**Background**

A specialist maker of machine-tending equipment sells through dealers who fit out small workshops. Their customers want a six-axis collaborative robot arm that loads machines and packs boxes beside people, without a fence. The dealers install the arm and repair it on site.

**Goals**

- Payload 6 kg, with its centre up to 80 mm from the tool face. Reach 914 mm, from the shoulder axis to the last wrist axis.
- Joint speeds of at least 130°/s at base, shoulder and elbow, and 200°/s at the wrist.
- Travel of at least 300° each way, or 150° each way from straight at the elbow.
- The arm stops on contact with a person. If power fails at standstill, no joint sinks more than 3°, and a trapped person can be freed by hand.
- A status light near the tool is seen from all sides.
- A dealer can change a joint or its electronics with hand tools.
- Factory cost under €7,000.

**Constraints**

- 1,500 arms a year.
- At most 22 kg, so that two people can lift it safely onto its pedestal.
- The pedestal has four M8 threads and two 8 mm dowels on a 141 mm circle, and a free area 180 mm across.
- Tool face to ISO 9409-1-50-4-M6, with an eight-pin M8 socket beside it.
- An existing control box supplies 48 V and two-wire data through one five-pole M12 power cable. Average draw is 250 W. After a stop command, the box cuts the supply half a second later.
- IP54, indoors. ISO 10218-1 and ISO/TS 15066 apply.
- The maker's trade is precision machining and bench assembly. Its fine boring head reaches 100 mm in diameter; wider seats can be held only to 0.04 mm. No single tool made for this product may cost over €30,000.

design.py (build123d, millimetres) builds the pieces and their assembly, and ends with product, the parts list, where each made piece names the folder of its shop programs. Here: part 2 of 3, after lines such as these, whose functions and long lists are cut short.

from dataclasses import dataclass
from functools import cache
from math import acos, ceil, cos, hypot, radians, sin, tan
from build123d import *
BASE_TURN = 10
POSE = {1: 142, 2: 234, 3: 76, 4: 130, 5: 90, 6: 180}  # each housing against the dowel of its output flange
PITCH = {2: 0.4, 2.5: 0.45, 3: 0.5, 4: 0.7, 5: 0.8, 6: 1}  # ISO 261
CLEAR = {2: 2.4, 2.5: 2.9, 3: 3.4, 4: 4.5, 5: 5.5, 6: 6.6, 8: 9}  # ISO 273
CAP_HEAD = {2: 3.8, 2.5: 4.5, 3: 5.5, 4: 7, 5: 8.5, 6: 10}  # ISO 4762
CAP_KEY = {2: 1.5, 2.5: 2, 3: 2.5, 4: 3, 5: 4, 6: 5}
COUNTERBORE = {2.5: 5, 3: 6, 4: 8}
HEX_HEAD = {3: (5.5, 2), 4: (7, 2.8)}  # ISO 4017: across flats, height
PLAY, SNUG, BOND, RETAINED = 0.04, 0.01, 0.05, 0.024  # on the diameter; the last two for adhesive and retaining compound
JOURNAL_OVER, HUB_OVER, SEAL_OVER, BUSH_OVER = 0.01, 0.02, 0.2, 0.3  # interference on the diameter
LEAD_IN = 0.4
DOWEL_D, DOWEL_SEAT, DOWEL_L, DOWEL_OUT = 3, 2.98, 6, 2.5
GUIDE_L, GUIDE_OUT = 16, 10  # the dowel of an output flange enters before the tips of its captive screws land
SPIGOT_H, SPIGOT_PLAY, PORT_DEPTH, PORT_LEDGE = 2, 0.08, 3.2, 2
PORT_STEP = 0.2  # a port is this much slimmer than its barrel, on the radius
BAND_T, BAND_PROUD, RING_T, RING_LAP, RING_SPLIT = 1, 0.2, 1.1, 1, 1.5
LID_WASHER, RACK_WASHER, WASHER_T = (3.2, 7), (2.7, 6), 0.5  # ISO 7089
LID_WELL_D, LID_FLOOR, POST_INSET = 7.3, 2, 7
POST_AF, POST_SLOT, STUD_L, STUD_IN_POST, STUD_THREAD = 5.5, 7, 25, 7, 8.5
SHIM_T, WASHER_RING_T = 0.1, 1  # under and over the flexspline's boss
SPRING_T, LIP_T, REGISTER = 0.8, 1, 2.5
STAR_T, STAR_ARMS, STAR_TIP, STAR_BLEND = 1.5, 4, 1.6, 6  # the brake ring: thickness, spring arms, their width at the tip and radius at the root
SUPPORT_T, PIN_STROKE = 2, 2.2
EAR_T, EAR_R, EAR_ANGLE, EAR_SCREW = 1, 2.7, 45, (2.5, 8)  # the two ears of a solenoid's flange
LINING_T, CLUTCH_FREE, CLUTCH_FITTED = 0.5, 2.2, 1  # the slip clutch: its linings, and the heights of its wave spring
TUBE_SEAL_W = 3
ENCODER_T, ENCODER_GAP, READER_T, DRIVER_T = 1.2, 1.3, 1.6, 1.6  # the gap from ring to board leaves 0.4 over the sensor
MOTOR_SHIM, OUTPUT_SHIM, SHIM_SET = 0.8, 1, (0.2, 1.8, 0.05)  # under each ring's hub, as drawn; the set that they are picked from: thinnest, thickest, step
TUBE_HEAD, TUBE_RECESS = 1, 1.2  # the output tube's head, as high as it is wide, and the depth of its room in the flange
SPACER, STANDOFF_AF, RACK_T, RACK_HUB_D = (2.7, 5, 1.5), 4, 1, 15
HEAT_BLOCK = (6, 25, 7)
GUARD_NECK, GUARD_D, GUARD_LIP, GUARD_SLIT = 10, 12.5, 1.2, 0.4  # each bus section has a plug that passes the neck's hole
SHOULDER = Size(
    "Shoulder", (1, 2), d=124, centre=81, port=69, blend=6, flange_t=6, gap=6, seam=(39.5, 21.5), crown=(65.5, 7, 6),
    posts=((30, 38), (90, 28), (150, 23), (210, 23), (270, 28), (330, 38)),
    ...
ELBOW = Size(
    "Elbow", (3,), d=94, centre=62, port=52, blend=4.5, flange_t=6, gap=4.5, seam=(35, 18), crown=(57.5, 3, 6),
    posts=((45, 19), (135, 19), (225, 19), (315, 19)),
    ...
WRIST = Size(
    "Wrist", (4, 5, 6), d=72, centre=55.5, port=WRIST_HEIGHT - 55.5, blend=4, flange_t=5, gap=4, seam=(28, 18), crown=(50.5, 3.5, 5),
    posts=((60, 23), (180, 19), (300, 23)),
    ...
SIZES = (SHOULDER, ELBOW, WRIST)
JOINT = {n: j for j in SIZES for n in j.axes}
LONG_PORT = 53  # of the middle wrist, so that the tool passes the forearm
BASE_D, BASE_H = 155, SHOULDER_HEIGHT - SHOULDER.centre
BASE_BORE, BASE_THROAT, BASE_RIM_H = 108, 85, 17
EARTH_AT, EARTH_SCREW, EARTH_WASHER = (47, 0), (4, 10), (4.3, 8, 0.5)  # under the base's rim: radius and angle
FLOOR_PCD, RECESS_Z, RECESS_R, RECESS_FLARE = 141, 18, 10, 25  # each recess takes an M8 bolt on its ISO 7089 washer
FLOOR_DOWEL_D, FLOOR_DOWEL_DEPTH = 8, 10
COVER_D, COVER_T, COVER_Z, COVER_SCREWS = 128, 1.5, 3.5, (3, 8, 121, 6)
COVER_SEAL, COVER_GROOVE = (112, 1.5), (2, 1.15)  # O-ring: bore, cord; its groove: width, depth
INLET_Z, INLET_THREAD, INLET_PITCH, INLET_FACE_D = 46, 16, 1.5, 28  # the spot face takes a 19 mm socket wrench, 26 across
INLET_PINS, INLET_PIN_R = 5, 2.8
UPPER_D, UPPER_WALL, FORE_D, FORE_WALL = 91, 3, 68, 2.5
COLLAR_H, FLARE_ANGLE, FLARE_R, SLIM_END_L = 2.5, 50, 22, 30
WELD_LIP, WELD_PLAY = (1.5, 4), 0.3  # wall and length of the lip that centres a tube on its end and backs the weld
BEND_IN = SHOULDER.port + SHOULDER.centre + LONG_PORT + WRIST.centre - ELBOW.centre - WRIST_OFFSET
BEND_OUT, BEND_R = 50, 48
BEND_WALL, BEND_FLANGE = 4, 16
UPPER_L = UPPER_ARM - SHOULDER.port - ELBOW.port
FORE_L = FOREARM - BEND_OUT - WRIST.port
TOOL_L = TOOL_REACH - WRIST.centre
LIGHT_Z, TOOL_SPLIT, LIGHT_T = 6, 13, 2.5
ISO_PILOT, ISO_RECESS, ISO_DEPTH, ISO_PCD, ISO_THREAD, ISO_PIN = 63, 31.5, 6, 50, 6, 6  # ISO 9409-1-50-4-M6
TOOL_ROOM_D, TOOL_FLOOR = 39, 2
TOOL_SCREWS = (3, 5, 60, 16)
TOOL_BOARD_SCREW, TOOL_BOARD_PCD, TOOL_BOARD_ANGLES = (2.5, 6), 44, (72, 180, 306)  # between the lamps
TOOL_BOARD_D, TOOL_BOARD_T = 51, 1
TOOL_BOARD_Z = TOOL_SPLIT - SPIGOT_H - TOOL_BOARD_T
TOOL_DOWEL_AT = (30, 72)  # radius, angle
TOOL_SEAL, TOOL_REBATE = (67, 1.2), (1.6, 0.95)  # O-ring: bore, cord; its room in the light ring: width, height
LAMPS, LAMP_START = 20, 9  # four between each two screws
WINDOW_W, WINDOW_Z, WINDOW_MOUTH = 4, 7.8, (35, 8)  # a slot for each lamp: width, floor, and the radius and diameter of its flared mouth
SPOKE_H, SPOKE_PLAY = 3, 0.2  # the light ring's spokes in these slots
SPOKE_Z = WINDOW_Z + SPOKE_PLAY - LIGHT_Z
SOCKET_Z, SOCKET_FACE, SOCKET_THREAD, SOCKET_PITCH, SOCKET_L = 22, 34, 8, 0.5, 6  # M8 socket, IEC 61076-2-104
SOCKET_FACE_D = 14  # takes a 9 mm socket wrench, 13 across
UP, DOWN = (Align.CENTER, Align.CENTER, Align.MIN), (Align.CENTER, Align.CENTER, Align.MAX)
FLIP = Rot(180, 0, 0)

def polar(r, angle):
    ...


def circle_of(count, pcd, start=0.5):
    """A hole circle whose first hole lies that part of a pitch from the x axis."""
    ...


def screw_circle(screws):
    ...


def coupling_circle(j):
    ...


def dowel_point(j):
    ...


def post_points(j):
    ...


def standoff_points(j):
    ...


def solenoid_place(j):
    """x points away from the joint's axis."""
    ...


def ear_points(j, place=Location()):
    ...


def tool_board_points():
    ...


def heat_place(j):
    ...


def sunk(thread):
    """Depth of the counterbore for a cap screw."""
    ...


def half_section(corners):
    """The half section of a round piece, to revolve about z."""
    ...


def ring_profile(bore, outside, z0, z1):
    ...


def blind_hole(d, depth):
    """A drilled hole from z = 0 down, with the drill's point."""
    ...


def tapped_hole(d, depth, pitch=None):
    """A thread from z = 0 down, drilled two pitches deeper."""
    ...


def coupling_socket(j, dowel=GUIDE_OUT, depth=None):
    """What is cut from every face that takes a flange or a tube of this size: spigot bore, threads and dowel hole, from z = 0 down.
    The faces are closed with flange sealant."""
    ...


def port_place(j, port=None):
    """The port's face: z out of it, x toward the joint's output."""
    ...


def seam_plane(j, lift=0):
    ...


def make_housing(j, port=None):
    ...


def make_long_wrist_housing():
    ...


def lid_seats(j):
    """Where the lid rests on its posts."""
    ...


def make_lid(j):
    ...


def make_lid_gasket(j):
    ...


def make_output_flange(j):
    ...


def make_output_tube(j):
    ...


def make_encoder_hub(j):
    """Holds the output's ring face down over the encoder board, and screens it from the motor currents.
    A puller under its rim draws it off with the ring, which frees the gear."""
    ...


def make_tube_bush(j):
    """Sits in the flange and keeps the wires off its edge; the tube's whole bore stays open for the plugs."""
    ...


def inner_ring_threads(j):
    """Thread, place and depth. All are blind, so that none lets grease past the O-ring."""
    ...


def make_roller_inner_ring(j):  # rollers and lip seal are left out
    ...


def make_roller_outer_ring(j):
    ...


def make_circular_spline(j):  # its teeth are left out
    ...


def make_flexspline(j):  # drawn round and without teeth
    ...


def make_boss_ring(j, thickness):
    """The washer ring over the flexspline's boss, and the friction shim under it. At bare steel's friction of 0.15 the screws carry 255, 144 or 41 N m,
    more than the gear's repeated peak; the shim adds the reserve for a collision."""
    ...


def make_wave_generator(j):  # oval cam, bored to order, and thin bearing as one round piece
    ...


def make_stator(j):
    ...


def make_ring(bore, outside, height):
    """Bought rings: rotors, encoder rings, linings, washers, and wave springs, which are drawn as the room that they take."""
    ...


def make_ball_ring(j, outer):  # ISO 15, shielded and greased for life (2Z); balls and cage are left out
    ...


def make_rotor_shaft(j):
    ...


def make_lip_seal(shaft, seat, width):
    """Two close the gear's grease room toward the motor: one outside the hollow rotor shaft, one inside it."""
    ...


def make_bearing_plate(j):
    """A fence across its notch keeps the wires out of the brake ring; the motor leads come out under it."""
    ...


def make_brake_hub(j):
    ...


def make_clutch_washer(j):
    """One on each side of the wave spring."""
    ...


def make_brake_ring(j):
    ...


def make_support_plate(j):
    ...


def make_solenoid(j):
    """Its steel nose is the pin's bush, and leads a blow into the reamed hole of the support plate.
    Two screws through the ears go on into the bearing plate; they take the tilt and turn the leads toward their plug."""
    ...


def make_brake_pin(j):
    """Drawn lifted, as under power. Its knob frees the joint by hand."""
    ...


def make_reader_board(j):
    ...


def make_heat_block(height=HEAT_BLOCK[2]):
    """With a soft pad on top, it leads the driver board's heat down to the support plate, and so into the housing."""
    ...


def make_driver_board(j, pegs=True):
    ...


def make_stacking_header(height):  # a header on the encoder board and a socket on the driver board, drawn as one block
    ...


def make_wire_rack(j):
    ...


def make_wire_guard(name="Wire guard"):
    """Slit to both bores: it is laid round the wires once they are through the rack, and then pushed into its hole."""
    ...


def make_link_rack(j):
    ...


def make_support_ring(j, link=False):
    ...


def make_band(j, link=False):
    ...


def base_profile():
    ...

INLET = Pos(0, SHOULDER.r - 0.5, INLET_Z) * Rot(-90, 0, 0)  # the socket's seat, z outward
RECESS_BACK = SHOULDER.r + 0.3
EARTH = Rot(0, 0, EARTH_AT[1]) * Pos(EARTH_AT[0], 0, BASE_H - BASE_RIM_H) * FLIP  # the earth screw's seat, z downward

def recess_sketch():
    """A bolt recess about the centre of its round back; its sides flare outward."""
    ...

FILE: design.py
@cache
def make_base():
    recess = recess_sketch()
    with BuildPart() as base:
        revolve(half_section(base_profile()), Axis.Z)
        with BuildSketch(Plane.XY.offset(RECESS_Z)):
            with PolarLocations(RECESS_BACK + RECESS_R, 4, 45):
                add(recess)
        extrude(amount=BASE_H, mode=Mode.SUBTRACT)
        with Locations(*circle_of(4, FLOOR_PCD)):
            Hole(CLEAR[8] / 2)
        with Locations(EARTH):
            Cylinder(EARTH_SCREW[0] / 2, BASE_RIM_H, align=DOWN, mode=Mode.SUBTRACT)
        with Locations((0, 0, BASE_H)):
            add(coupling_socket(SHOULDER), mode=Mode.SUBTRACT)
        with Locations(FLIP):
            with PolarLocations(FLOOR_PCD / 2, 2):
                add(blind_hole(FLOOR_DOWEL_D, FLOOR_DOWEL_DEPTH), mode=Mode.SUBTRACT)
        with Locations(Pos(0, 0, COVER_Z) * FLIP):
            with Locations(*screw_circle(COVER_SCREWS)):
                add(tapped_hole(COVER_SCREWS[0], COVER_SCREWS[3]), mode=Mode.SUBTRACT)
        middle, (width, depth) = sum(COVER_SEAL), COVER_GROOVE
        revolve(half_section(ring_profile(middle - width, middle + width, COVER_Z, COVER_Z + depth)), Axis.Z, mode=Mode.SUBTRACT)
        with Locations(INLET):
            Cylinder(INLET_FACE_D / 2, 20, align=UP, mode=Mode.SUBTRACT)
            Cylinder(INLET_THREAD / 2, 12, align=DOWN, mode=Mode.SUBTRACT)
    return base.part


def base_cover_sketch():
    with BuildSketch() as flat:
        Circle(COVER_D / 2)
        with Locations(*screw_circle(COVER_SCREWS)):
            Circle(CLEAR[COVER_SCREWS[0]] / 2, mode=Mode.SUBTRACT)
    return flat.sketch


@cache
def make_base_cover():
    with BuildPart() as cover:
        extrude(base_cover_sketch(), COVER_T)
    return cover.part


@cache
def make_base_socket():  # M12 power, four pins and earth, IEC 61076-2-111
    with BuildPart() as socket:
        with BuildSketch():
            RegularPolygon(19 / 2, 6, major_radius=False)
        extrude(amount=5)
        Cylinder(INLET_THREAD / 2, 9, align=DOWN)
        Cylinder(12 / 2, 15, align=UP)
        with Locations((0, 0, 15)):
            Cylinder(10 / 2, 8, align=DOWN, mode=Mode.SUBTRACT)
        with PolarLocations(INLET_PIN_R, INLET_PINS):
            Cylinder(0.75, 13, align=UP)
    return socket.part


# ================================================================ link tubes and passive elbow
# A link is a drawn tube, butt-welded to two turned ends. The welds are dressed flush; faces, spigots and holes are cut afterwards.
UPPER_TUBE = (SHOULDER, ELBOW, UPPER_D, UPPER_WALL, UPPER_L)
FORE_TUBE = (ELBOW, WRIST, FORE_D, FORE_WALL, FORE_L)
LINK_ENDS = {"Upper arm flare": (SHOULDER, UPPER_D, UPPER_WALL, True), "Upper arm collar": (ELBOW, UPPER_D, UPPER_WALL, False),
             "Forearm flare": (ELBOW, FORE_D, FORE_WALL, True), "Forearm collar": (WRIST, FORE_D, FORE_WALL, False)}  # coupling, tube, wall, flared


def flare_foot(j, d):
    """Where the cone of a flare meets the tube's diameter."""
    return j.groove_top + RING_LAP + COLLAR_H + (j.r - PORT_STEP - d / 2) / tan(radians(FLARE_ANGLE))


def weld_height(j, d, flared):
    return ceil(flare_foot(j, d) + FLARE_R / 2) if flared else SLIM_END_L


def link_end_profile(j, d, wall, flared, stock=0):
    """From the coupling face: spigot, flange, screw groove, collar, the way down to the tube, and the lip inside the weld."""
    r, rim, spigot, collar, weld = d / 2, j.r - PORT_STEP, (j.spigot - SPIGOT_PLAY) / 2 + stock, j.groove_top + RING_LAP, weld_height(j, d, flared)
    lip, mouth = r - wall - WELD_PLAY / 2, j.spigot / 2 - (3.5 if flared else 3)
    bore = lip - WELD_LIP[0]
    if flared:
        outside, inside = [(rim, collar + COLLAR_H, -4), (r, flare_foot(j, d), -FLARE_R)], [(bore, collar + 6), (mouth, collar - 1.5)]
    else:
        outside, inside = [(rim, collar + 1), (r, collar + 8, -FLARE_R)], [(bore, collar - 1 + bore - mouth), (mouth + 3, collar + 2), (mouth, collar + 2)]
    return [(mouth, -SPIGOT_H, LEAD_IN), (spigot, -SPIGOT_H, LEAD_IN + stock), (spigot, -stock), (rim, -stock, 0.2 + stock),
            (rim, j.link_t - RING_LAP), (j.ring_r, j.link_t - RING_LAP), (j.ring_r, j.link_t), (j.groove_r, j.link_t),
            (j.groove_r, j.groove_top), (j.ring_r, j.groove_top), (j.ring_r, collar), (rim, collar), *outside,
            (r, weld), (lip, weld), (lip, weld + WELD_LIP[1], LEAD_IN), (bore, weld + WELD_LIP[1]), *inside]


@cache
def make_link_end(name):
    j = LINK_ENDS[name][0]
    with BuildPart() as end:
        revolve(half_section(link_end_profile(*LINK_ENDS[name])), Axis.Z)
        with BuildSketch():
            with Locations(*coupling_circle(j)):
                Circle(CLEAR[j.bolt] / 2)
            with Locations(dowel_point(j)):
                Circle(DOWEL_SEAT / 2)
        extrude(amount=j.link_t, mode=Mode.SUBTRACT)
    return end.part


@cache
def make_link_tube(big, small, d, wall, length):
    with BuildPart() as tube:
        revolve(half_section(ring_profile(d - 2 * wall, d, weld_height(big, d, True), length - weld_height(small, d, False))), Axis.Z)
    return tube.part


def make_upper_arm_tube():
    return make_link_tube(*UPPER_TUBE)


def make_forearm_tube():
    return make_link_tube(*FORE_TUBE)


BEND_FACES = (FLIP, Pos(BEND_OUT, 0, BEND_IN) * Rot(0, 90, 0))  # toward the elbow joint and toward the forearm, z outward


@cache
def bend(r, stock=0):
    """A round section swept through the passive elbow's quarter turn."""
    with BuildPart() as solid:
        with BuildLine(Plane.XZ):
            FilletPolyline((0, -stock), (0, BEND_IN), (BEND_OUT + stock, BEND_IN), radius=BEND_R)
        with BuildSketch(Plane.XY.rotated((0, 0, 180)).offset(-stock)):
            Circle(r)
        sweep()
    return solid.part


@cache
def bend_room(stock=0):
    """The cored inside: narrow through both flanges, wide between them."""
    with BuildPart() as room:
        add(bend(ELBOW.r - PORT_STEP - BEND_WALL))
        for face in BEND_FACES:
            split(bisect_by=Plane(face).offset(-BEND_FLANGE), keep=Keep.BOTTOM)
        fillet([e for e in room.faces().filter_by(GeomType.PLANE).edges()], 2)
        add(bend(ELBOW.spigot / 2 - PORT_LEDGE, stock))
    return room.part


BEND_SOCKETS = (BEND_FACES[0] * Rot(0, 0, 90), BEND_FACES[1])  # clocked so that the two screw circles pass each other
BEND_DOWELS = (GUIDE_OUT, DOWEL_OUT)


@cache
def make_passive_elbow():
    with BuildPart() as elbow:
        add(bend(ELBOW.r - PORT_STEP))
        add(bend_room(), mode=Mode.SUBTRACT)
        for socket, dowel in zip(BEND_SOCKETS, BEND_DOWELS):
            with Locations(socket):
                add(coupling_socket(ELBOW, dowel), mode=Mode.SUBTRACT)
    return elbow.part


# ================================================================ tool end
def tool_housing_profile():
    bore, r = WRIST.spigot / 2, WRIST.r
    return [(bore, 0, LEAD_IN), (r, 0, 0.2), (r, LIGHT_Z), (r - LIGHT_T, LIGHT_Z), (r - LIGHT_T, TOOL_SPLIT, LEAD_IN), (bore, TOOL_SPLIT, LEAD_IN)]


def window_sketch(play=0):
    """The slots from the lamps to the light ring; with play, the ring's spokes that fill them."""
    (mouth_r, mouth_d), inner = WINDOW_MOUTH, WRIST.spigot / 2 + (play or -1)
    with BuildSketch() as flat:
        with PolarLocations((inner + mouth_r) / 2, LAMPS, LAMP_START):
            Rectangle(mouth_r - inner, WINDOW_W - 2 * play)
        with PolarLocations(mouth_r, LAMPS, LAMP_START):
            Circle(mouth_d / 2 - play)
        Circle(WRIST.r - LIGHT_T / 2, mode=Mode.INTERSECT)
    return flat.sketch


@cache
def make_tool_housing():
    thread = TOOL_SCREWS[0]
    with BuildPart() as housing:
        revolve(half_section(tool_housing_profile()), Axis.Z)
        with Locations(*coupling_circle(WRIST)):
            Hole(WRIST.bolt / 2)
        with Locations(FLIP):
            with Locations(dowel_point(WRIST)):
                add(blind_hole(DOWEL_D + 0.1, GUIDE_OUT + 1), mode=Mode.SUBTRACT)
            with Locations(*screw_circle(TOOL_SCREWS)):
                CounterBoreHole(CLEAR[thread] / 2, COUNTERBORE[thread] / 2, sunk(thread))
        with Locations((*polar(*TOOL_DOWEL_AT), TOOL_SPLIT)):
            add(blind_hole(DOWEL_D + 0.1, DOWEL_OUT + 1), mode=Mode.SUBTRACT)
        extrude(Pos(0, 0, WINDOW_Z) * window_sketch(), TOOL_SPLIT, mode=Mode.SUBTRACT)
    return housing.part


def light_ring_profile():
    """Bedded in clear sealant on the housing's ledge. An O-ring in its rebate seals against the tool flange."""
    r, height = WRIST.r, TOOL_SPLIT - LIGHT_Z - 0.3
    wall, floor = r - LIGHT_T + TOOL_REBATE[0], TOOL_SPLIT - LIGHT_Z - TOOL_REBATE[1]
    return [(r - LIGHT_T + 0.25, 0), (r, 0), (r - 0.1, height), (wall, height), (wall, floor), (r - LIGHT_T + 0.25, floor), (r - LIGHT_T + 0.15, SPOKE_Z)]


@cache
def make_light_ring():
    """A spoke leads each lamp's light out and flares into the diffusing band; the mouths lie under 4 apart, so the band glows all round."""
    with BuildPart() as ring:
        revolve(half_section(light_ring_profile()), Axis.Z)
        extrude(Pos(0, 0, SPOKE_Z) * window_sketch(SPOKE_PLAY), SPOKE_H)
    return ring.part


def tool_flange_profile():
    r, spigot, room, step = WRIST.r, (WRIST.spigot - SPIGOT_PLAY) / 2, TOOL_ROOM_D / 2, TOOL_L - ISO_DEPTH
    return [(0, step - TOOL_FLOOR), (room, step - TOOL_FLOOR), (room, TOOL_SPLIT - SPIGOT_H), (spigot, TOOL_SPLIT - SPIGOT_H, LEAD_IN), (spigot, TOOL_SPLIT),
            (r, TOOL_SPLIT, 0.2), (r, step, -1.5), (ISO_PILOT / 2, step), (ISO_PILOT / 2, TOOL_L, 0.6), (ISO_RECESS / 2, TOOL_L, LEAD_IN), (ISO_RECESS / 2, step), (0, step)]


TOOL_SOCKET = Pos(SOCKET_FACE, 0, SOCKET_Z) * Rot(0, 90, 0)


@cache
def make_tool_flange():
    with BuildPart() as flange:
        revolve(half_section(tool_flange_profile()), Axis.Z)
        with Locations((0, 0, TOOL_L)):
            with Locations(*circle_of(4, ISO_PCD)):
                add(tapped_hole(ISO_THREAD, 9), mode=Mode.SUBTRACT)
            with Locations((ISO_PCD / 2, 0)):
                add(blind_hole(ISO_PIN, ISO_DEPTH), mode=Mode.SUBTRACT)
        for d, points, z in ((TOOL_SCREWS[0], screw_circle(TOOL_SCREWS), TOOL_SPLIT), (TOOL_BOARD_SCREW[0], tool_board_points(), TOOL_SPLIT - SPIGOT_H)):
            with Locations(*[Pos(x, y, z) * FLIP for x, y in points]):
                add(tapped_hole(d, 2.5 * d), mode=Mode.SUBTRACT)
        with Locations(Pos(*polar(*TOOL_DOWEL_AT), TOOL_SPLIT) * FLIP):
            add(blind_hole(DOWEL_SEAT, DOWEL_L - DOWEL_OUT + 1), mode=Mode.SUBTRACT)
        with Locations(TOOL_SOCKET):
            Cylinder(SOCKET_FACE_D / 2, 4, align=UP, mode=Mode.SUBTRACT)
            Cylinder(SOCKET_THREAD / 2, SOCKET_L + 1.5, align=DOWN, mode=Mode.SUBTRACT)
            Cylinder((SOCKET_THREAD - SOCKET_PITCH) / 2, 18, align=DOWN, mode=Mode.SUBTRACT)
    return flange.part


@cache
def make_tool_board():
    with BuildPart() as board:
        with BuildSketch():
            Circle(TOOL_BOARD_D / 2)
            Circle(GUARD_NECK / 2, mode=Mode.SUBTRACT)
            with Locations(*tool_board_points()):
                Circle(CLEAR[2.5] / 2, mode=Mode.SUBTRACT)
        extrude(amount=TOOL_BOARD_T)
    return board.part


@cache
def make_tool_socket():
    with BuildPart() as socket:
        Cylinder(SOCKET_THREAD / 2, SOCKET_L, align=DOWN)
        with BuildSketch():
            RegularPolygon(9 / 2, 6, major_radius=False)
        extrude(amount=2)
        Cylinder(SOCKET_THREAD / 2, 6, align=UP)
        with Locations((0, 0, 6)):
            Cylinder(3, 3.5, align=DOWN, mode=Mode.SUBTRACT)
    return socket.part


@cache
def make_socket_cap():
    with BuildPart() as cap:
        revolve(half_section([(SOCKET_THREAD / 2, 2), (4.8, 2), (4.8, 7.5, 0.4), (0, 7.5), (0, 6.6), (SOCKET_THREAD / 2, 6.6)]), Axis.Z)
    return cap.part


# ================================================================ standard parts
def shank(d, length):
    return [(0, -length), (d / 2, -length, 0.12 * d), (d / 2, 0)]


@cache
def make_cap_screw(d, length):  # ISO 4762
    with BuildPart() as screw:
        revolve(half_section([*shank(d, length), (CAP_HEAD[d] / 2, 0), (CAP_HEAD[d] / 2, d, 0.1 * d), (0, d)]), Axis.Z)
        with BuildSketch(Plane.XY.offset(d)):
            RegularPolygon(CAP_KEY[d] / 2, 6, major_radius=False)
        extrude(amount=-0.55 * d, mode=Mode.SUBTRACT)
    return screw.part


@cache
def make_hexagon_screw(d, length):  # ISO 4017
    with BuildPart() as screw:
        revolve(half_section([*shank(d, length), (0, 0)]), Axis.Z)
        with BuildSketch():
            RegularPolygon(HEX_HEAD[d][0] / 2, 6, major_radius=False)
        extrude(amount=HEX_HEAD[d][1])
    return screw.part


@cache
def make_lid_screw():  # ISO 7045 M3x6 with a nylon patch, as liquid thread lock would crack the lid; it clamps with 200 N
    with BuildPart() as screw:
        revolve(half_section([*shank(3, 6), (2.8, 0), (2.8, 2.4, -1.3), (0, 2.4)]), Axis.Z)
        with BuildSketch(Plane.XY.offset(2.4)):
            Rectangle(2.8, 0.7)
            Rectangle(0.7, 2.8)
        extrude(amount=-1.4, mode=Mode.SUBTRACT)
    return screw.part


@cache
def make_cover_screw():  # ISO 7380 M3x6
    with BuildPart() as screw:
        revolve(half_section([*shank(3, 6), (2.85, 0), (2.85, 0.4), (1.4, 1.65), (0, 1.65)]), Axis.Z)
        with BuildSketch(Plane.XY.offset(1.65)):
            RegularPolygon(1, 6, major_radius=False)
        extrude(amount=-1, mode=Mode.SUBTRACT)
    return screw.part


@cache
def make_dowel(length):  # ISO 2338
    with BuildPart() as pin:
        Cylinder(DOWEL_D / 2, length, align=UP)
        chamfer(pin.edges().filter_by(GeomType.CIRCLE), 0.3)
    return pin.part


@cache
def make_stud():  # DIN 976, with a dry nylon patch at each end (DIN 267-28), so that no liquid comes near the lid
    with BuildPart() as stud:
        revolve(half_section([*shank(3, STUD_L), (0, 0)]), Axis.Z)
    return stud.part


def post_depth(height):
    return 8 if height > 20 else height / 2


@cache
def make_post(height):
    with BuildPart() as post:
        Cylinder(0.59 * POST_AF, height, align=UP)
        chamfer(post.edges().filter_by(GeomType.CIRCLE), 0.08 * POST_AF)
        with BuildSketch():
            RegularPolygon(POST_AF / 2, 6, major_radius=False, rotation=30)
        extrude(amount=height, mode=Mode.INTERSECT)
        with Locations((0, 0, 0), (0, 0, height - post_depth(height))):
            Cylinder(3 / 2, post_depth(height), align=UP, mode=Mode.SUBTRACT)
    return post.part


def standoff_depth(height):
    return min(height - 1, 6)


@cache
def make_standoff(thread, flats, height, stud):
    with BuildPart() as standoff:
        with BuildSketch():
            RegularPolygon(flats / 2, 6, major_radius=False)
        extrude(amount=height)
        Cylinder(thread / 2, stud, align=DOWN)
        with Locations((0, 0, height)):
            Cylinder(thread / 2, standoff_depth(height), align=DOWN, mode=Mode.SUBTRACT)
    return standoff.part


@cache
def make_circlip(thickness, groove, lug, beam, hole, gap):  # DIN 471
    r, across = groove / 2, gap / 2 + hole
    with BuildPart() as clip:
        with BuildSketch():
            with Locations((0, 0.2 * beam)):
                Circle(r + 0.8 * beam)
            with Locations((0, -r)):
                Rectangle(gap + 4 * hole, 2 * lug)
            Circle(r + lug, mode=Mode.INTERSECT)
            Circle(r, mode=Mode.SUBTRACT)
            with Locations((0, -r)):
                Rectangle(gap, 3 * lug, mode=Mode.SUBTRACT)
            with Locations(*[(x, hole + 0.5 - r - lug) for x in (-across, across)]):
                Circle(hole / 2, mode=Mode.SUBTRACT)
        extrude(amount=thickness)
    return clip.part


@cache
def make_o_ring(bore, cord):  # ISO 3601
    with BuildPart() as ring:
        Torus((bore + cord) / 2, cord / 2)
    return ring.part


# ================================================================ the chain of frames
def turned(n):
    return Rot(0, 0, POSE[n])


def from_port(face, j, port=None):
    """The module whose port lies on that face."""
    return face * port_place(j, port).inverse()


HOUSING, OUTPUT = {}, {}
BASE = Rot(0, 0, BASE_TURN)
OUTPUT[1] = BASE * Pos(0, 0, BASE_H)
HOUSING[1] = OUTPUT[1] * turned(1)
OUTPUT[2] = HOUSING[1] * port_place(SHOULDER)
HOUSING[2] = OUTPUT[2] * turned(2)
UPPER_START = HOUSING[2] * port_place(SHOULDER)
UPPER_END = UPPER_START * Pos(0, 0, UPPER_L) * FLIP
HOUSING[3] = from_port(UPPER_END, ELBOW)
BEND = HOUSING[3] * turned(3) * FLIP
OUTPUT[3] = BEND * BEND_SOCKETS[0]
FORE_START = BEND * BEND_FACES[1]
FORE_END = FORE_START * Pos(0, 0, FORE_L) * FLIP
HOUSING[4] = from_port(FORE_END, WRIST)
OUTPUT[4] = HOUSING[4] * turned(4)
HOUSING[5] = from_port(OUTPUT[4], WRIST, LONG_PORT)
OUTPUT[5] = HOUSING[5] * turned(5)
HOUSING[6] = from_port(OUTPUT[5], WRIST)
OUTPUT[6] = HOUSING[6] * turned(6)
TOOL = OUTPUT[6] * FLIP

AXIS_NAME = {1: "J1 base", 2: "J2 shoulder", 3: "J3 elbow", 4: "J4 wrist", 5: "J5 wrist", 6: "J6 wrist"}
LINKS = ["base", "shoulder", "upper arm", "forearm", "wrist 1", "wrist 2", "tool"]
HOUSING_LINK = {n: LINKS[n if n < 3 else n - 1] for n in JOINT}  # the first two joints stand on their outputs
OUTPUT_LINK = {n: LINKS[n - 1 if n < 3 else n] for n in JOINT}
TUBE_ENDS = {"upper start": (SHOULDER, UPPER_START, "upper arm"), "upper end": (ELBOW, UPPER_END, "upper arm"),
             "fore start": (ELBOW, FORE_START, "forearm"), "fore end": (WRIST, FORE_END, "forearm")}
END_PIECE = dict(zip(TUBE_ENDS, LINK_ENDS))


def at(frame, x=0, y=0, z=0):
    return list((frame * Pos(x, y, z)).position)


def way(frame, x=0, y=0, z=0):
    return list((frame * Pos(x, y, z)).position - frame.position)


# ================================================================ the parts list
WHITE, BLUE, BRIGHT = "#d9d9d9", "#1d2166", "aluminium"
PIECES, SHAPES, PLACES, BODIES, NAMES = {}, {}, {}, {link: [] for link in LINKS}, {}


def made(material, finish, **more):
    return {"material": material, "finish": finish, **more}


def bought(name, material, finish, grams, **more):
    return {"bought": name, "material": material, "finish": finish, "grams": grams, **more}


def thread(male, d, start, end, pitch=None):
    return {"male": male, "d": d, "pitch": pitch or PITCH[d], "from": start, "to": end}


def fit(key, name, shape, entry, body, places):
    """Enters copies of a piece in the parts list; NAMES[key] then holds their names."""
    PIECES[name] = entry if "bought" in entry else {"folder": name.lower().replace(" ", "_"), **entry}
    SHAPES[name] = shape
    for place in places:
        PLACES.setdefault(name, []).append(place)
        for names in (BODIES.setdefault(body, []), NAMES.setdefault(key, [])):
            names.append(f"{name}-{len(PLACES[name])}")


def one(*key):
    return NAMES[key][0]


def copies(name):
    return [place * SHAPES[name] for place in PLACES[name]]


def cap_screw(d, length):
    return f"Cap screw M{d}x{length}, thread lock", make_cap_screw(d, length), {"bought": f"ISO4762 M{d}x{length}"}


def hexagon_screw(d, length):
    return f"Hexagon screw M{d}x{length}, thread lock", make_hexagon_screw(d, length), {"bought": f"ISO4017 M{d}x{length}"}


def dowel(name="Dowel pin", length=DOWEL_L):
    return name, make_dowel(length), {"bought": f"ISO2338 {DOWEL_D}x{length}"}


def o_ring(name, bore, cord):
    return name, make_o_ring(bore, cord), {"bought": f"ORING {bore}x{cord}"}


def wire_guard(section):
    """The guard that grips that section of the bus."""
    name = {20: "Wide wire guard", 22: "Middle wire guard"}.get(BUS_FEED[section][0], "Wire guard")
    return name, make_wire_guard(name), made("rubber NBR", "black rubber")


def encoder_ring(j):
    bore, outside, pole, _ = j.encoder
    shape = make_ring(bore, outside, ENCODER_T)
    name = f"magnetic nonius encoder ring {bore} x {outside} x {ENCODER_T}, axial, 32 and 31 pole pairs, poles {pole} wide, on a steel back"
    return f"Encoder ring {bore}x{outside}", shape, bought(name, "ferrite on steel", "blackened steel", round(shape.volume * 0.0055, 1))


def gap_shim(bore, outside, thickness):
    """Each encoder ring's hub is pressed down onto a shim of its own. The fitter gauges the shim's seat against the sensor's side of the board, and the hub with its ring,
    and picks the shim that leaves 0.4 +- 0.1 over the sensor. The parts between scatter by 0.75 at most, which the set covers."""
    shape = make_ring(bore, outside, thickness)
    name = "precision shim ring {:g} x {:g} x {}, picked from {} to {} in steps of {}".format(bore, outside, thickness, *SHIM_SET)
    return shape, bought(name, "steel", "bright steel", round(shape.volume * 0.0078, 1))


def stacking_header(j):
    name = f"board-to-board header and socket, 2 x 4 pins, 1.27 pitch, {j.standoff_h} high"
    return "Wrist stacking header" if j is WRIST else "Stacking header", make_stacking_header(j.standoff_h), bought(name, "LCP, brass", "black plastic", 0.3)


def standoff(kind, d, flats, height, stud):
    shape = make_standoff(d, flats, height, stud)
    threads = [thread(True, d, (0, 0, 0), (0, 0, -stud)), thread(False, d, (0, 0, height), (0, 0, height - standoff_depth(height)))]
    return f"{kind} M{d}x{height}, thread lock", shape, bought(f"hexagon standoff M{d} x {height}, stud {stud}", "steel", "nickel", round(shape.volume * 0.0078, 1), threads=threads)


def lid_post(height):
    shape, depth = make_post(height), post_depth(height)
    threads = [thread(False, 3, (0, 0, 0), (0, 0, depth)), thread(False, 3, (0, 0, height), (0, 0, height - depth))]
    name = f"hexagon standoff M3 x {height}, female-female, {POST_AF} across flats, brass"
    return f"Lid post M3x{height}", shape, bought(name, "brass", "brass", round(shape.volume * 0.0085, 1), threads=threads)

def list_joint(n):
    """Every piece of one joint module."""
    j = JOINT[n]
    carriers = {"housing": (HOUSING[n], HOUSING_LINK[n]), "output": (OUTPUT[n], OUTPUT_LINK[n]), "rotor": (HOUSING[n], f"rotor {n}"),
                "ring": (HOUSING[n], f"brake ring {n}"), "pin": (HOUSING[n], f"brake pin {n}")}

    def standard(role, piece, on, *places):
        frame, body = carriers[on]
        fit((n, role), *piece, body, [frame * place for place in places or [Location()]])

    def own(role, shape, entry, on, *places):
        standard(role, (f"{j.name} {role}", shape, entry), on, *places)

    def level(z, points=((0, 0),), turn=Location()):
        return [Pos(x, y, z) * turn for x, y in points]

    grams = {25: (215, 62, 115, 520, 400, 385, 145, 24), 20: (130, 36, 70, 240, 245, 192, 72, 12), 14: (45, 17, 27, 105, 100, 83, 32, 8)}[j.gear]
    g_spline, g_cup, g_cam, g_outer, g_inner, g_stator, g_rotor, g_solenoid = grams
    gear = f"strain wave reducer, high-torque cup component set {j.gear}, {j.ratio} to 1, hollow wave generator"
    roller = f"sealed bolted crossed roller bearing {j.boss_bore} x {j.roller_d} x {j.roller_w}"
    motor = f"frameless torque motor {j.stator_d} x {j.stack}, bore {j.rotor_bore}, 48 V, " + {25: "1.7 N m, 3800 rpm", 20: "0.75 N m, 4600 rpm", 14: "0.25 N m, 5000 rpm"}[j.gear]
    solenoid = f"tubular pull solenoid {j.solenoid[0]} x {j.solenoid[1]}, 12 V 1.5 W, with two-hole flange, return spring and hardened brake pin"
    ball = {"bought": f"BEARING {j.ball[0]}"}
    cast = made("aluminium A356", f"{WHITE} paint")

    if n == 5:
        standard("housing", ("Long wrist housing", make_long_wrist_housing(), cast), "housing")
    else:
        own("housing", make_housing(j), cast, "housing")
    own("lid", make_lid(j), made("PC-ABS", f"{WHITE} plastic"), "housing")
    own("lid gasket", make_lid_gasket(j), made("foam", f"{WHITE} rubber"), "housing", seam_plane(j).location)
    standard("lid screws", ("Lid screw, locking patch", make_lid_screw(), {"bought": "ISO7045 M3x6"}), "housing", *[Pos(x, y, z + LID_FLOOR + WASHER_T) for x, y, z in lid_seats(j)])
    standard("lid washers", ("Sealing washer", make_ring(*LID_WASHER, WASHER_T), bought("plastic washer M3, 3.2 x 7 x 0.5, nylon", "pa66", "white nylon", 0.02)),
             "housing", *[Pos(x, y, z + LID_FLOOR) for x, y, z in lid_seats(j)])
    standard("studs", ("Post stud, locking patch", make_stud(), {"bought": f"ROD M3x{STUD_L}"}), "housing", *level(j.z_posts + STUD_IN_POST, post_points(j)))
    for point, (_, length) in zip(post_points(j), j.posts):
        standard("posts", lid_post(length), "housing", *level(j.z_posts, [point]))

    own("output flange", make_output_flange(j), made("aluminium 6061-T6", f"{WHITE} paint"), "output")
    own("output tube", make_output_tube(j), made("alloy steel 42CrMo4", "bright steel"), "output")
    own("tube bush", make_tube_bush(j), bought(f"flanged rubber cable sleeve for a {j.tube_end} hole", "rubber NBR", "black rubber", round(0.035 * j.tube[1], 1)), "output")
    standard("O ring", o_ring(f"{j.name} O ring", j.boss_bore + 2 * TUBE_HEAD, 1.5), "output", *level(j.z_house - TUBE_RECESS / 2))
    own("support ring", make_support_ring(j), made("acetal (POM)", "black plastic", flexible=True), "output", *level(j.flange_t - RING_LAP))
    own("band", make_band(j), made("rubber NBR", f"{BLUE} rubber"), "output", *level(j.flange_t - RING_LAP))
    standard("dowel", dowel("Guide dowel", GUIDE_L), "output", *level(-GUIDE_OUT, [dowel_point(j)]))
    standard("coupling screws", hexagon_screw(j.bolt, j.bolt_l), "output", *level(j.flange_t, coupling_circle(j)))
    own("output bearing outer ring", make_roller_outer_ring(j), bought(roller, "bearing steel", "steel", g_outer), "housing")
    tapped = [thread(False, d, at(place), at(place, z=-depth)) for d, place, depth in inner_ring_threads(j)]
    own("output bearing inner ring", make_roller_inner_ring(j), bought(roller, "bearing steel", "steel", g_inner, threads=tapped), "output")
    own("circular spline", make_circular_spline(j), bought(gear, "cast iron", "grey steel", g_spline), "housing")
    own("flexspline", make_flexspline(j), bought(gear, "alloy steel", "bright steel", g_cup), "output")
    shim = make_boss_ring(j, SHIM_T)
    own("friction shim", shim, bought(f"diamond-coated friction shim for gear size {j.gear}", "steel", "nickel", round(shim.volume * 0.0078, 1)), "output", *level(j.z_cup - SHIM_T))
    own("washer ring", make_boss_ring(j, WASHER_RING_T), made("spring steel", "blackened steel"), "output", *level(j.z_cup + j.boss_t))
    own("wave generator", make_wave_generator(j), bought(gear, "bearing steel", "bright steel", g_cam), "rotor")
    for role, screws, on, z, turn in (("outer screws", j.outer_screws, "housing", j.z_house + sunk(j.outer_screws[0]), FLIP),
                                      ("inner screws", j.inner_screws, "output", sunk(j.inner_screws[0]) - SPIGOT_H, FLIP),
                                      ("spline screws", j.spline_screws, "housing", j.z_spline, FLIP),
                                      ("cup screws", j.cup_screws, "output", j.z_cup + j.boss_t + WASHER_RING_T, Location())):
        standard(role, cap_screw(screws[0], screws[3]), on, *level(z, screw_circle(screws), turn))

    own("motor stator", make_stator(j), bought(motor, "laminated silicon steel, copper", "copper", g_stator), "housing")
    own("motor rotor", make_ring(j.rotor_bore, j.air_d - 1.2, j.stack), bought(motor, "steel ring with neodymium magnets", "nickel", g_rotor), "rotor", *level(j.z_stack))
    own("rotor shaft", make_rotor_shaft(j), made("alloy steel 42CrMo4", "bright steel"), "rotor")
    own("ball bearing inner ring", make_ball_ring(j, False), ball, "rotor", *level(j.z_front), *level(j.z_rear))
    own("ball bearing outer ring", make_ball_ring(j, True), ball, "housing", *level(j.z_front), *level(j.z_rear))
    for role, sizes, on, z in (("shaft seal", (j.ball[1], *j.seal), "housing", j.z_seal), ("tube seal", (j.tube[0], j.seat_d, TUBE_SEAL_W), "rotor", j.z_foot - TUBE_SEAL_W)):
        seal = make_lip_seal(*sizes)
        own(role, seal, bought("shaft seal {} x {} x {} NBR".format(*sizes), "rubber NBR", "black rubber", round(seal.volume * 0.0025, 1)), on, *level(z))
    own("wave spring", make_ring(j.ball[2] - 4, j.ball[2] - 0.6, SPRING_T),
        bought(f"wave washer for bearing {j.ball[0]}, free height 1.6", "spring steel", "blackened steel", 1, flexible=True), "housing", *level(j.z_spring))
    own("bearing plate", make_bearing_plate(j), made("aluminium 6061-T6", BRIGHT), "housing")

    hub, outside, washer_t = j.clutch
    own("brake hub", make_brake_hub(j), made("alloy steel 42CrMo4", "bright steel"), "rotor")
    own("brake ring", make_brake_ring(j), made("spring steel", "bright steel"), "ring", *level(j.z_star))
    lining = make_ring(hub + 0.5, outside, LINING_T)
    own("clutch lining", lining, bought(f"dry friction washer {hub + 0.5} x {outside} x {LINING_T}, friction 0.35", "resin-bonded friction material", "brown plastic", round(lining.volume * 0.002, 1)),
        "rotor", *level(j.z_star + STAR_T), *level(j.z_star - LINING_T))
    own("clutch washer", make_clutch_washer(j), made("spring steel", "bright steel"), "rotor", *level(j.z_star - LINING_T - washer_t), *level(j.z_clutch))
    spring = "wave spring {} x {} x {}, {} waves, {} N at {}, free height {}".format(hub + 1, outside - 1, *j.clutch_spring, CLUTCH_FITTED, CLUTCH_FREE)
    own("clutch spring", make_ring(hub + 1, outside - 1, CLUTCH_FITTED), bought(spring, "spring steel", "blackened steel", 1, flexible=True), "rotor", *level(j.z_clutch + washer_t))
    clip, (clip_t, groove) = make_circlip(*j.circlip), j.circlip[:2]
    own("circlip", clip, bought(f"shaft circlip DIN 471 {hub} x {clip_t}, groove {groove} x {clip_t + 0.1:g}", "spring steel", "blackened steel", round(clip.volume * 0.0078, 1), flexible=True),
        "rotor", *level(j.z_clip))
    own("support plate", make_support_plate(j), made("aluminium 6061-T6", BRIGHT), "housing", *level(j.z_support))
    own("brake solenoid", make_solenoid(j), bought(solenoid, "steel, copper", "zinc steel", g_solenoid), "housing", Pos(0, 0, j.z_posts) * solenoid_place(j))
    standard("solenoid screws", cap_screw(*EAR_SCREW), "housing", *level(j.z_posts + EAR_T, ear_points(j, solenoid_place(j))))
    own("brake pin", make_brake_pin(j), bought(solenoid, "hardened steel", "bright steel", 2), "pin", *level(j.z_posts, [polar(*j.pin_at)]))

    standard("motor encoder ring", encoder_ring(j), "rotor", *level(j.z_motor_ring))
    standard("output encoder ring", encoder_ring(j), "output", *level(j.z_output_ring + ENCODER_T, turn=FLIP))
    own("encoder hub", make_encoder_hub(j), made("free-cutting steel 11SMnPb30", "blackened steel"), "output")
    own("motor gap shim", *gap_shim(j.seat_d + 0.2, hub, MOTOR_SHIM), "rotor", *level(j.z_spring))
    own("output gap shim", *gap_shim(j.tube_end + 0.1, j.tube[0] + 0.5, OUTPUT_SHIM), "output", *level(j.z_ledge))
    if j.heat:
        pad = make_heat_block(j.heat[3])
        standard("heat block", ("Heat block", make_heat_block(), made("aluminium 6061-T6", BRIGHT)), "housing", Pos(0, 0, j.z_posts) * heat_place(j))
        own("thermal pad", pad, bought("thermal gap pad {} x {} x {}, 3 W/mK".format(*HEAT_BLOCK[:2], j.heat[3]), "silicone", "grey rubber", round(pad.volume * 0.003, 1)),
            "housing", Pos(0, 0, j.z_posts + HEAT_BLOCK[2]) * heat_place(j))
    own("encoder board", make_reader_board(j), made("FR4", "black plastic"), "housing", *level(j.z_reader))
    own("driver board", make_driver_board(j), made("FR4", "black plastic"), "housing", *level(j.z_driver))
    standard("header", stacking_header(j), "housing", *level(j.z_reader + READER_T, [j.header_at]))
    standard("spacers", ("Board spacer", make_ring(*SPACER), bought("plain spacer {} x {} x {}, brass".format(*SPACER), "brass", "nickel", 0.2)), "housing", *level(j.z_posts, standoff_points(j)))
    standard("middle standoffs", standoff("Plate standoff", 2.5, STANDOFF_AF, j.standoff_h, 10), "housing", *level(j.z_reader + READER_T, standoff_points(j)))
    standard("high standoffs", standoff("Board standoff", 2.5, STANDOFF_AF, j.rack_h, 4), "housing", *level(j.z_parts, standoff_points(j)))
    own("wire rack", make_wire_rack(j), made("stainless steel 304", "stainless steel"), "housing", *level(j.z_rack))
    standard("guard", wire_guard(n if n < 3 else n + 1), "housing", *level(j.z_rack))
    standard("rack washers", ("Washer M2.5", make_ring(*RACK_WASHER, WASHER_T), {"bought": "ISO7089 M2.5"}), "housing", *level(j.z_rack + RACK_T, standoff_points(j)))
    standard("rack screws", cap_screw(2.5, 4), "housing", *level(j.z_rack + RACK_T + WASHER_T, standoff_points(j)))


def list_links():
    """Base, tubes, passive elbow and tool end."""
    def single(name, shape, entry, body, *places):
        fit((name,), name, shape, entry, body, places)

    single("Base", make_base(), made("aluminium A356", "polished aluminium"), "base", BASE)
    single("Base cover", make_base_cover(), made("aluminium 5052-H32", BRIGHT), "base", BASE * Pos(0, 0, COVER_Z - COVER_T))
    single("Cover screw", make_cover_screw(), {"bought": "ISO7380 M3x6"}, "base", *[BASE * Pos(x, y, COVER_Z - COVER_T) * FLIP for x, y in screw_circle(COVER_SCREWS)])
    single(*o_ring("Cover O ring", *COVER_SEAL), "base", BASE * Pos(0, 0, COVER_Z + COVER_GROOVE[1] / 2))
    single("Base socket", make_base_socket(), bought("M12 power panel connector, 4 pins and earth, with potted leads, 63 V, 12 A, sealed M16 fixing thread", "brass", "nickel", 24,
                                                     threads=[thread(True, INLET_THREAD, (0, 0, 0), (0, 0, -9), INLET_PITCH)]), "base", BASE * INLET)
    single("Earth washer", make_ring(*EARTH_WASHER), bought("serrated lock washer DIN 6798 A 4.3, stainless", "stainless steel", "stainless steel", 0.2), "base", BASE * EARTH)
    single("Earth screw", *cap_screw(*EARTH_SCREW)[1:], "base", BASE * EARTH * Pos(0, 0, EARTH_WASHER[2]))
    single("Upper arm tube", make_upper_arm_tube(), made("aluminium 6061-T6", "brushed aluminium"), "upper arm", UPPER_START)
    single("Passive elbow", make_passive_elbow(), made("aluminium A356", f"{WHITE} paint"), "forearm", BEND)
    single("Forearm tube", make_forearm_tube(), made("aluminium 6061-T6", "brushed aluminium"), "forearm", FORE_START)
    for end, (j, face, body) in TUBE_ENDS.items():
        seat = [face * Pos(0, 0, j.link_t - RING_LAP + 0.1)]
        single(END_PIECE[end], make_link_end(END_PIECE[end]), made("aluminium 6061-T6", "brushed aluminium"), body, face)
        fit((end, "rack"), f"{j.name} link rack", make_link_rack(j), made("stainless steel 304", "stainless steel"), body, [face * Pos(0, 0, -PORT_DEPTH)])
        fit((end, "guard"), *wire_guard(LINKS.index(body) + 1), body, [face * Pos(0, 0, -PORT_DEPTH)])
        fit((end, "support ring"), f"{j.name} link support ring", make_support_ring(j, True), made("acetal (POM)", "black plastic", flexible=True), body, seat)
        fit((end, "band"), f"{j.name} link band", make_band(j, True), made("rubber NBR", f"{BLUE} rubber"), body, seat)
        fit((end, "dowel"), *dowel(), body, [face * Pos(*dowel_point(j), -DOWEL_OUT)])
        fit((end, "screws"), *hexagon_screw(j.bolt, j.link_bolt_l), body, [face * Pos(x, y, j.link_t) for x, y in coupling_circle(j)])
    single("Tool housing", make_tool_housing(), made("aluminium 6061-T6", BRIGHT), "tool", TOOL)
    single("Light ring", make_light_ring(), made("PC", "#b9c6ff plastic"), "tool", TOOL * Pos(0, 0, LIGHT_Z))
    single("Tool flange", make_tool_flange(), made("aluminium 6061-T6", BRIGHT), "tool", TOOL)
    single(*o_ring("Tool O ring", *TOOL_SEAL), "tool", TOOL * Pos(0, 0, TOOL_SPLIT - TOOL_REBATE[1] / 2))
    fit(("tool", "dowel"), *dowel(), "tool", [TOOL * Pos(*polar(*TOOL_DOWEL_AT), TOOL_SPLIT - DOWEL_OUT)])
    single("Tool board", make_tool_board(), made("FR4", "black plastic"), "tool", TOOL * Pos(0, 0, TOOL_BOARD_Z))
    fit(("tool", "guard"), *wire_guard(7), "tool", [TOOL * Pos(0, 0, TOOL_BOARD_Z)])
    single("Tool socket", make_tool_socket(), bought("circular connector M8 A, 8 pins, panel, with leads, 30 V, 1.5 A", "brass", "nickel", 5,
           threads=[thread(True, SOCKET_THREAD, (0, 0, 0), (0, 0, -SOCKET_L), SOCKET_PITCH), thread(True, SOCKET_THREAD, (0, 0, 2), (0, 0, 6), 1)]), "tool", TOOL * TOOL_SOCKET)
    single("Socket cap", make_socket_cap(), bought("M8 sealing cap", "brass", "nickel", 1.5, threads=[thread(False, SOCKET_THREAD, (0, 0, 2), (0, 0, 6.6), 1)]), "tool", TOOL * TOOL_SOCKET)
    fit(("tool", "flange screws"), *cap_screw(TOOL_SCREWS[0], TOOL_SCREWS[3]), "tool", [TOOL * Pos(x, y, sunk(TOOL_SCREWS[0])) * FLIP for x, y in screw_circle(TOOL_SCREWS)])
    fit(("tool", "board screws"), *cap_screw(*TOOL_BOARD_SCREW), "tool", [TOOL * Pos(x, y, TOOL_BOARD_Z) * FLIP for x, y in tool_board_points()])


# ================================================================ joins and order of assembly
def joint_joins(n):
    pairs = [("motor stator", "housing", "glue"), ("shaft seal", "housing", "press"), ("ball bearing outer ring", "housing", "glue"),
             ("motor rotor", "rotor shaft", "glue"), ("wave generator", "rotor shaft", "press"), ("brake hub", "rotor shaft", "press"),
             ("motor encoder ring", "brake hub", "glue"), ("output encoder ring", "encoder hub", "glue"), ("encoder hub", "output tube", "press"),
             ("output tube", "output bearing inner ring", "press"), ("tube seal", "wave generator", "press"),
             ("dowel", "output flange", "press"), ("header", "encoder board", "solder"), ("lid gasket", "lid", "glue"), ("tube bush", "output flange", "press")]
    pairs += [("heat block", "support plate", "glue"), ("thermal pad", "heat block", "glue")] if JOINT[n].heat else []
    # The front bearing takes the wave generator's thrust both ways: its inner ring is pressed onto a seat wetted with retaining compound (Loctite 648), which is kept off the seal's track.
    return [[one(n, a), one(n, b), how] for a, b, how in pairs] + [[ring, one(n, "rotor shaft"), "press"] for ring in NAMES[n, "ball bearing inner ring"]]


def put(names, side=None, travel=160):
    return {"put": names, "from": side, "travel": travel} if side else {"put": names}


def joint_steps(n):
    """One module, built and tested on the bench. Brake hub and wave generator are each pressed on against an anvil on the rotor shaft's other end;
    the motor's encoder ring, which covers hub and shaft, is bonded in after both."""
    lid_side, output_side = way(HOUSING[n], z=1), way(HOUSING[n], z=-1)

    def group(name, first, *steps):
        return {"group": f"J{n} {name}", "steps": [put(NAMES[n, first]), *steps]}

    def each(side, *roles):
        return [put([f"@J{n} {role[1:]}"] if role[0] == "@" else NAMES[n, role], side) for role in roles]

    front, rear = ([*pair] for pair in zip(NAMES[n, "ball bearing inner ring"], NAMES[n, "ball bearing outer ring"]))
    linings, washers = NAMES[n, "clutch lining"], NAMES[n, "clutch washer"]
    clutch = (linings[0], one(n, "brake ring"), linings[1], washers[0], one(n, "clutch spring"), washers[1], one(n, "circlip"))
    cooling = ("heat block", "thermal pad") if JOINT[n].heat else ()
    return [
        group("rotor", "rotor shaft", *each(lid_side, "motor rotor"), put(front, output_side), put(rear, lid_side)),
        {"group": f"J{n} gear", "steps": [put([one(n, "output bearing inner ring"), one(n, "output bearing outer ring")]), *each(output_side, "output tube"),
                                          *each(lid_side, "friction shim", "flexspline", "washer ring", "cup screws")]},
        group("output", "output flange", *each(output_side, "dowel"), *each(lid_side, "O ring", "coupling screws"), *each(output_side, "tube bush")),
        group("brake", "brake hub", *[put([name], output_side, 20) for name in clutch]),
        group("encoder", "encoder hub", *each(output_side, "output encoder ring")),
        group("reader", "encoder board", *each(lid_side, "header")),
        group("rack", "wire rack", *each(lid_side, "guard")),
        group("lid", "lid", *each(output_side, "lid gasket")),
        group("module", "housing",
              *each(lid_side, "motor stator", "shaft seal", "@rotor", "wave spring", "bearing plate", "motor gap shim", "@brake", "support plate", "studs", "posts", *cooling),
              put([one(n, "brake solenoid"), one(n, "brake pin")], lid_side), *each(lid_side, "solenoid screws"),
              *each(output_side, "circular spline", "spline screws", "wave generator", "tube seal", "@gear", "outer screws", "@output", "inner screws"),
              *each(lid_side, "motor encoder ring", "spacers", "@reader", "middle standoffs", "output gap shim", "@encoder", "driver board", "high standoffs", "@rack", "rack washers", "rack screws"))]


def tube_screw_steps(end):
    """Each screw goes sideways into the groove, then along into its thread."""
    j, face, _ = TUBE_ENDS[end]
    return [{"put": [name], "path": [way(face, z=j.link_bolt_l + 0.25), way(face, x / 2, y / 2)]} for name, (x, y) in zip(NAMES[end, "screws"], coupling_circle(j))]


def arm_steps():
    down, tool_side, wrist_side = [0, 0, -1], way(TOOL, z=1), way(TOOL, z=-1)
    steps = [step for n in JOINT for step in joint_steps(n)]
    for tube, ends in (("Upper arm tube", ("upper start", "upper end")), ("Forearm tube", ("fore start", "fore end"))):
        steps.append({"group": tube.lower(), "steps": [put([one(tube)]), *[put([one(END_PIECE[end])], way(TUBE_ENDS[end][1], z=-1), 20) for end in ends],
                                                       *[put(NAMES[end, "dowel"], way(TUBE_ENDS[end][1], z=-1), 20) for end in ends]]})
    steps += [{"group": f"{end} rack", "steps": [put(NAMES[end, "rack"]), put(NAMES[end, "guard"], way(face, z=1), 20)]} for end, (_, face, _) in TUBE_ENDS.items()]
    steps.append({"group": "tool board", "steps": [put([one("Tool board")]), put(NAMES["tool", "guard"], wrist_side, 20)]})
    steps.append({"group": "tool housing", "steps": [put([one("Tool housing")]), put([one("Light ring")], tool_side, 20), put([one("Tool O ring")], tool_side, 20)]})
    steps.append({"group": "tool end", "steps": [
        put([one("Tool flange")]), put(NAMES["tool", "dowel"], wrist_side, 20), put([one("Tool socket")], way(TOOL, x=1), 30), put([one("Socket cap")], way(TOOL, x=1), 30),
        *[put(names, wrist_side, 50) for names in (["@tool board"], NAMES["tool", "board screws"], ["@tool housing"], NAMES["tool", "flange screws"])]]})

    def link(tube, start, end, n):
        along = way(TUBE_ENDS[start][1], z=1)
        return [put([f"@{start} rack"], along, 40), put([f"@{tube}"], along, 40), *tube_screw_steps(start),
                put([f"@{end} rack"], along, 40), put([f"@J{n} module"], along, 40), *tube_screw_steps(end)]

    # Each section of the bus is led through the next piece before that closes. A module is hung on its guide dowel,
    # and its captive screws draw it home: they are wound in crosswise, in rounds, with a thin open-ended torque spanner.
    steps += [put([one("Base")]), put([one("Base socket")], way(BASE * INLET, z=1), 40), put([one("Earth washer")], down, 80), put([one("Earth screw")], down, 80),
              put(["@J1 module"], way(OUTPUT[1], z=1), 40), put(["@J2 module"], way(OUTPUT[2], z=1), 40),
              *link("upper arm tube", "upper start", "upper end", 3), put([one("Passive elbow")], way(OUTPUT[3], z=-1), 40),
              *link("forearm tube", "fore start", "fore end", 4),
              put(["@J5 module"], way(OUTPUT[4], z=-1), 40), put(["@J6 module"], way(OUTPUT[5], z=-1), 40), put(["@tool end"], tool_side, 40),
              put([one("Cover O ring")], down, 30), put([one("Base cover")], down, 30), put(NAMES["Cover screw",], down, 30)]
    for role in ("support ring", "band"):
        # the support rings are split and sprung open; the bands are closed rings, parked on the housing beforehand and stretched into place
        steps += [{"put": NAMES[seam, role], "in_place": "opened"} for seam in (*JOINT, *TUBE_ENDS)]
    for n in JOINT:
        steps += [put([f"@J{n} lid"], way(HOUSING[n], z=1), 70), *[put(NAMES[n, role], way(HOUSING[n], z=1), 30) for role in ("lid washers", "lid screws")]]
    return steps


def tolerances():
    """Every fit of hundredths has its band on both sides. The seats that centre the wave generator run true to the rigid ring's within 0.02 to 0.03.
    The faces that carry the encoder rings and their board are held close enough for the gap shims."""
    def size(z, d, band, **more):
        return {"at": [0, 0, z], "d": d, "size": band, **more}

    def seat(z, d, band, position=0.02):
        return size(z, d, band, position=position, ra=0.8)

    def face(r, z):
        return {"at": [0, -r, z], "place": 0.05}

    def spigot(j):
        return [[0, 2 - j.r, 0], [0, (SPIGOT_PLAY - j.spigot) / 2, -1]], [size(-1, j.spigot - SPIGOT_PLAY, "js8")]

    def socket(j, face):
        return {"at": at(face, y=j.spigot / 2, z=-PORT_DEPTH / 2), "size": "H8"}

    top = Pos(0, 0, BASE_H)
    found = {"Tool flange": ([[ISO_PILOT / 2 - 2, 0, TOOL_L], [ISO_PILOT / 2, 0, TOOL_L - 3]],
                             [size(TOOL_L - 3, ISO_RECESS, "H7"), size(TOOL_L - 3, ISO_PILOT, "h8"), {"at": [ISO_PCD / 2, 0, TOOL_L - 3], "size": "H7"},
                              size(TOOL_SPLIT - 1, WRIST.spigot - SPIGOT_PLAY, "js8")]),
             "Tool housing": ([[0, 2 - WRIST.r, 0], [0, -WRIST.spigot / 2, 3]], [size(3, WRIST.spigot, "H8")]),
             "Base": ([at(top, y=2 - SHOULDER.r), socket(SHOULDER, top)["at"]], [socket(SHOULDER, top)]),
             "Passive elbow": ([at(BEND_SOCKETS[0], y=2 - ELBOW.r), socket(ELBOW, BEND_SOCKETS[0])["at"]], [socket(ELBOW, face) for face in BEND_SOCKETS]),
             **{name: spigot(j) for name, (j, *_) in LINK_ENDS.items()}}
    for name, j, port in (*((f"{j.name} housing", j, j.port) for j in SIZES), ("Long wrist housing", WRIST, LONG_PORT)):
        milled = ([0, 0.04], 0.03)  # the shoulder's two widest seats are beyond the boring head
        roller, register = (milled, milled) if j is SHOULDER else (("H7", 0.03), ("JS6", 0.02))
        found[name] = ([[-j.roller_d / 2 + 1, 0, j.z_cup], [-j.spline_d / 2, 0, j.z_wall - 2]],
                       [seat(j.z_cup - 3, j.roller_d, *roller), seat(j.z_wall - 2, j.spline_d, "H6"), seat(j.z_front + 2, j.ball[2] + RETAINED, "h6"),
                        seat(j.z_shelf + 1, 2 * j.room_r, *register), seat(j.z_stack + 3, j.stator_d + BOND, "JS7", 0.05), size(j.z_seal + 1, j.seal[0], "H8"),
                        socket(j, port_place(j, port)), face(j.room_r - 0.7, j.z_shelf), face(j.ball[2] / 2 - 0.5, j.z_front)])
    for j in SIZES:
        shaft, journal, register, middle = j.seat_d + j.press, j.ball[1] + JOURNAL_OVER, 2 * j.room_r - SNUG, j.z_hub + 1.2
        datums, features = spigot(j)
        found[f"{j.name} output flange"] = (datums, [*features, size(3, j.tube_end, "H7", position=0.03)])
        found[f"{j.name} output tube"] = ([[-(j.boss_bore + HUB_OVER) / 2, 0, j.z_house + 3], [-(j.boss_bore + TUBE_HEAD) / 2, 0, j.z_house]],
                                          [size(5, j.tube_end - SNUG, "h7"), size(j.z_house + 3, j.boss_bore + HUB_OVER, "js5"), seat(j.z_cup + 1, j.boss_bore - SNUG, "h5", 0.01),
                                           size(j.z_foot, j.tube[0], "h8", ra=0.4), size(middle, j.tube_end + HUB_OVER, "js5"), face(j.tube_end / 2 + 0.2, j.z_ledge)])
        found[f"{j.name} support plate"] = ([[0, 3 - j.room_r, 0]], [{"at": [*polar(*j.pin_at), SUPPORT_T / 2], "size": "H8"}])
        found[f"{j.name} encoder hub"] = ([[-j.encoder[1] / 2, 0, j.z_output_ring + ENCODER_T], [-j.tube_end / 2, 0, middle]],
                                          [size(middle, j.tube_end, "JS7"), size(middle, j.encoder[0] - BOND, "js8"), face(j.tube_end / 2 + 0.6, j.z_hub)])
        found[f"{j.name} bearing plate"] = ([[0, 3 - j.room_r, j.z_shelf], [0, -register / 2, j.z_shelf + 1]],
                                            [{"at": [0, -register / 2, j.z_shelf + 1], "size": "h6"}, seat(j.z_rear + 2, j.ball[2] + SNUG, "JS6"), face(j.star_r + 3, j.z_support)])
        found[f"{j.name} rotor shaft"] = ([[-journal / 2, 0, j.z_front + 2], [-journal / 2 - 0.6, 0, j.z_stack - 1.5]],
                                          [size(j.z_spline, shaft, "js5"), size(j.z_front + 2, journal, "h5"), size(j.z_rear + 2, journal, "h5"), size(j.z_clutch, shaft, "js5"),
                                           face(journal / 2 + 0.6, j.z_rear)])
        found[f"{j.name} brake hub"] = ([[1 - j.encoder[1] / 2, 0, j.z_motor_ring], [-j.seat_d / 2, 0, j.z_star]],
                                        [size(j.z_star, j.seat_d, "H6"), size(j.z_motor_ring + 0.3, j.encoder[1] + BOND, "JS8"), face(j.seat_d / 2 + 0.7, j.z_spring + MOTOR_SHIM)])
    return {name: {"general": "ISO 2768-mK", "datums": datums, "features": features} for name, (datums, features) in found.items()}


# ================================================================ wiring
# The control box is left out. Its stop buttons have the drives slow the arm, and a safety relay cuts the 48 V on two channels half a second later (stop category 1),
# so the pins drop at rest. Its brake resistor lies on the arm's side of that cut: it holds the bus under 54 V and empties it at a stop.
# Each 12 V converter runs only between 40 and 56 V; outside, gate driver and solenoid lose their supply and the pin drops, whatever the processors do.
# At full speed a motor generates 38 V at most, 36.5 behind the diodes, so a joint that has lost the box can't feed itself; if it brakes into its capacitors, it passes 56 V.
# Earth: control box > base socket > earth screw in the base; the box joins 0 V to it (PELV). Every other link is bonded to its board at one plated screw hole:
# a capacitor returns static and the stators' stray current, and a diode to 0 V makes a chafed 48 V wire blow its fuse, with no current through a bearing.
# Rails:  48 V, 5.2 A lasting, 12 A for tenths of a second: control box > base socket > driver boards 1 to 6 in a chain > tool board, with the twisted RS-485 pair beside it
#           slow fuses: 6.3 A in the box and after J1 and J2 (AWG20), 3 A after J3 (AWG22, XH), 2 A after each wrist (AWG24, PH), 1 A into the tool board
#         12 V, 0.4 A: a converter on each driver board > gate driver, encoder board, and through that board's safety switch the brake solenoid
#         3.3 V, 0.1 A: a converter on each driver board > processor and bus transceiver
#         5 V, 0.15 A: a converter on each encoder board > both angle sensors, and a 3.3 V regulator for the watching processor
#         24 or 12 V, 1 A: a converter on the tool board, switched by its processor > M8 tool socket; that board's 3.3 V and its lamps come from the 48 V
# Each motor: three leads > terminal J3 > three half bridges. Each brake: two leads > plug J4, between two switches in series, one for each processor.
# Each encoder ring: its own sensor, one on each face of the encoder board > stacking header > J5 of the driver board.
POWER_WIRES, DATA_WIRES = (("+48V", "brown"), ("GND", "black")), (("BUS_A", "white"), ("BUS_B", "red"))
BUS_FEED = {1: (20, 5.2), 2: (20, 4.2), 3: (20, 2.9), 4: (22, 2), 5: (24, 1.5), 6: (24, 1), 7: (24, 0.5)}  # gauge and lasting amps into each joint and the tool
BUS_CUT = {1: (215, 30), 2: (38, 232, 30), 3: (38, 95, 322, 70, 25), 4: (43, 195, 312, 55, 25), 5: (25, 168, 25), 6: (25, 156, 25), 7: (25, 108, 29)}  # free lengths
DATA_CUT = {1: (214, 34), 2: (24, 236, 34), 3: (24, 99, 322, 74, 27), 4: (22, 198, 310, 58, 28), 5: (26, 171, 28), 6: (26, 158, 28), 7: (26, 108, 28)}
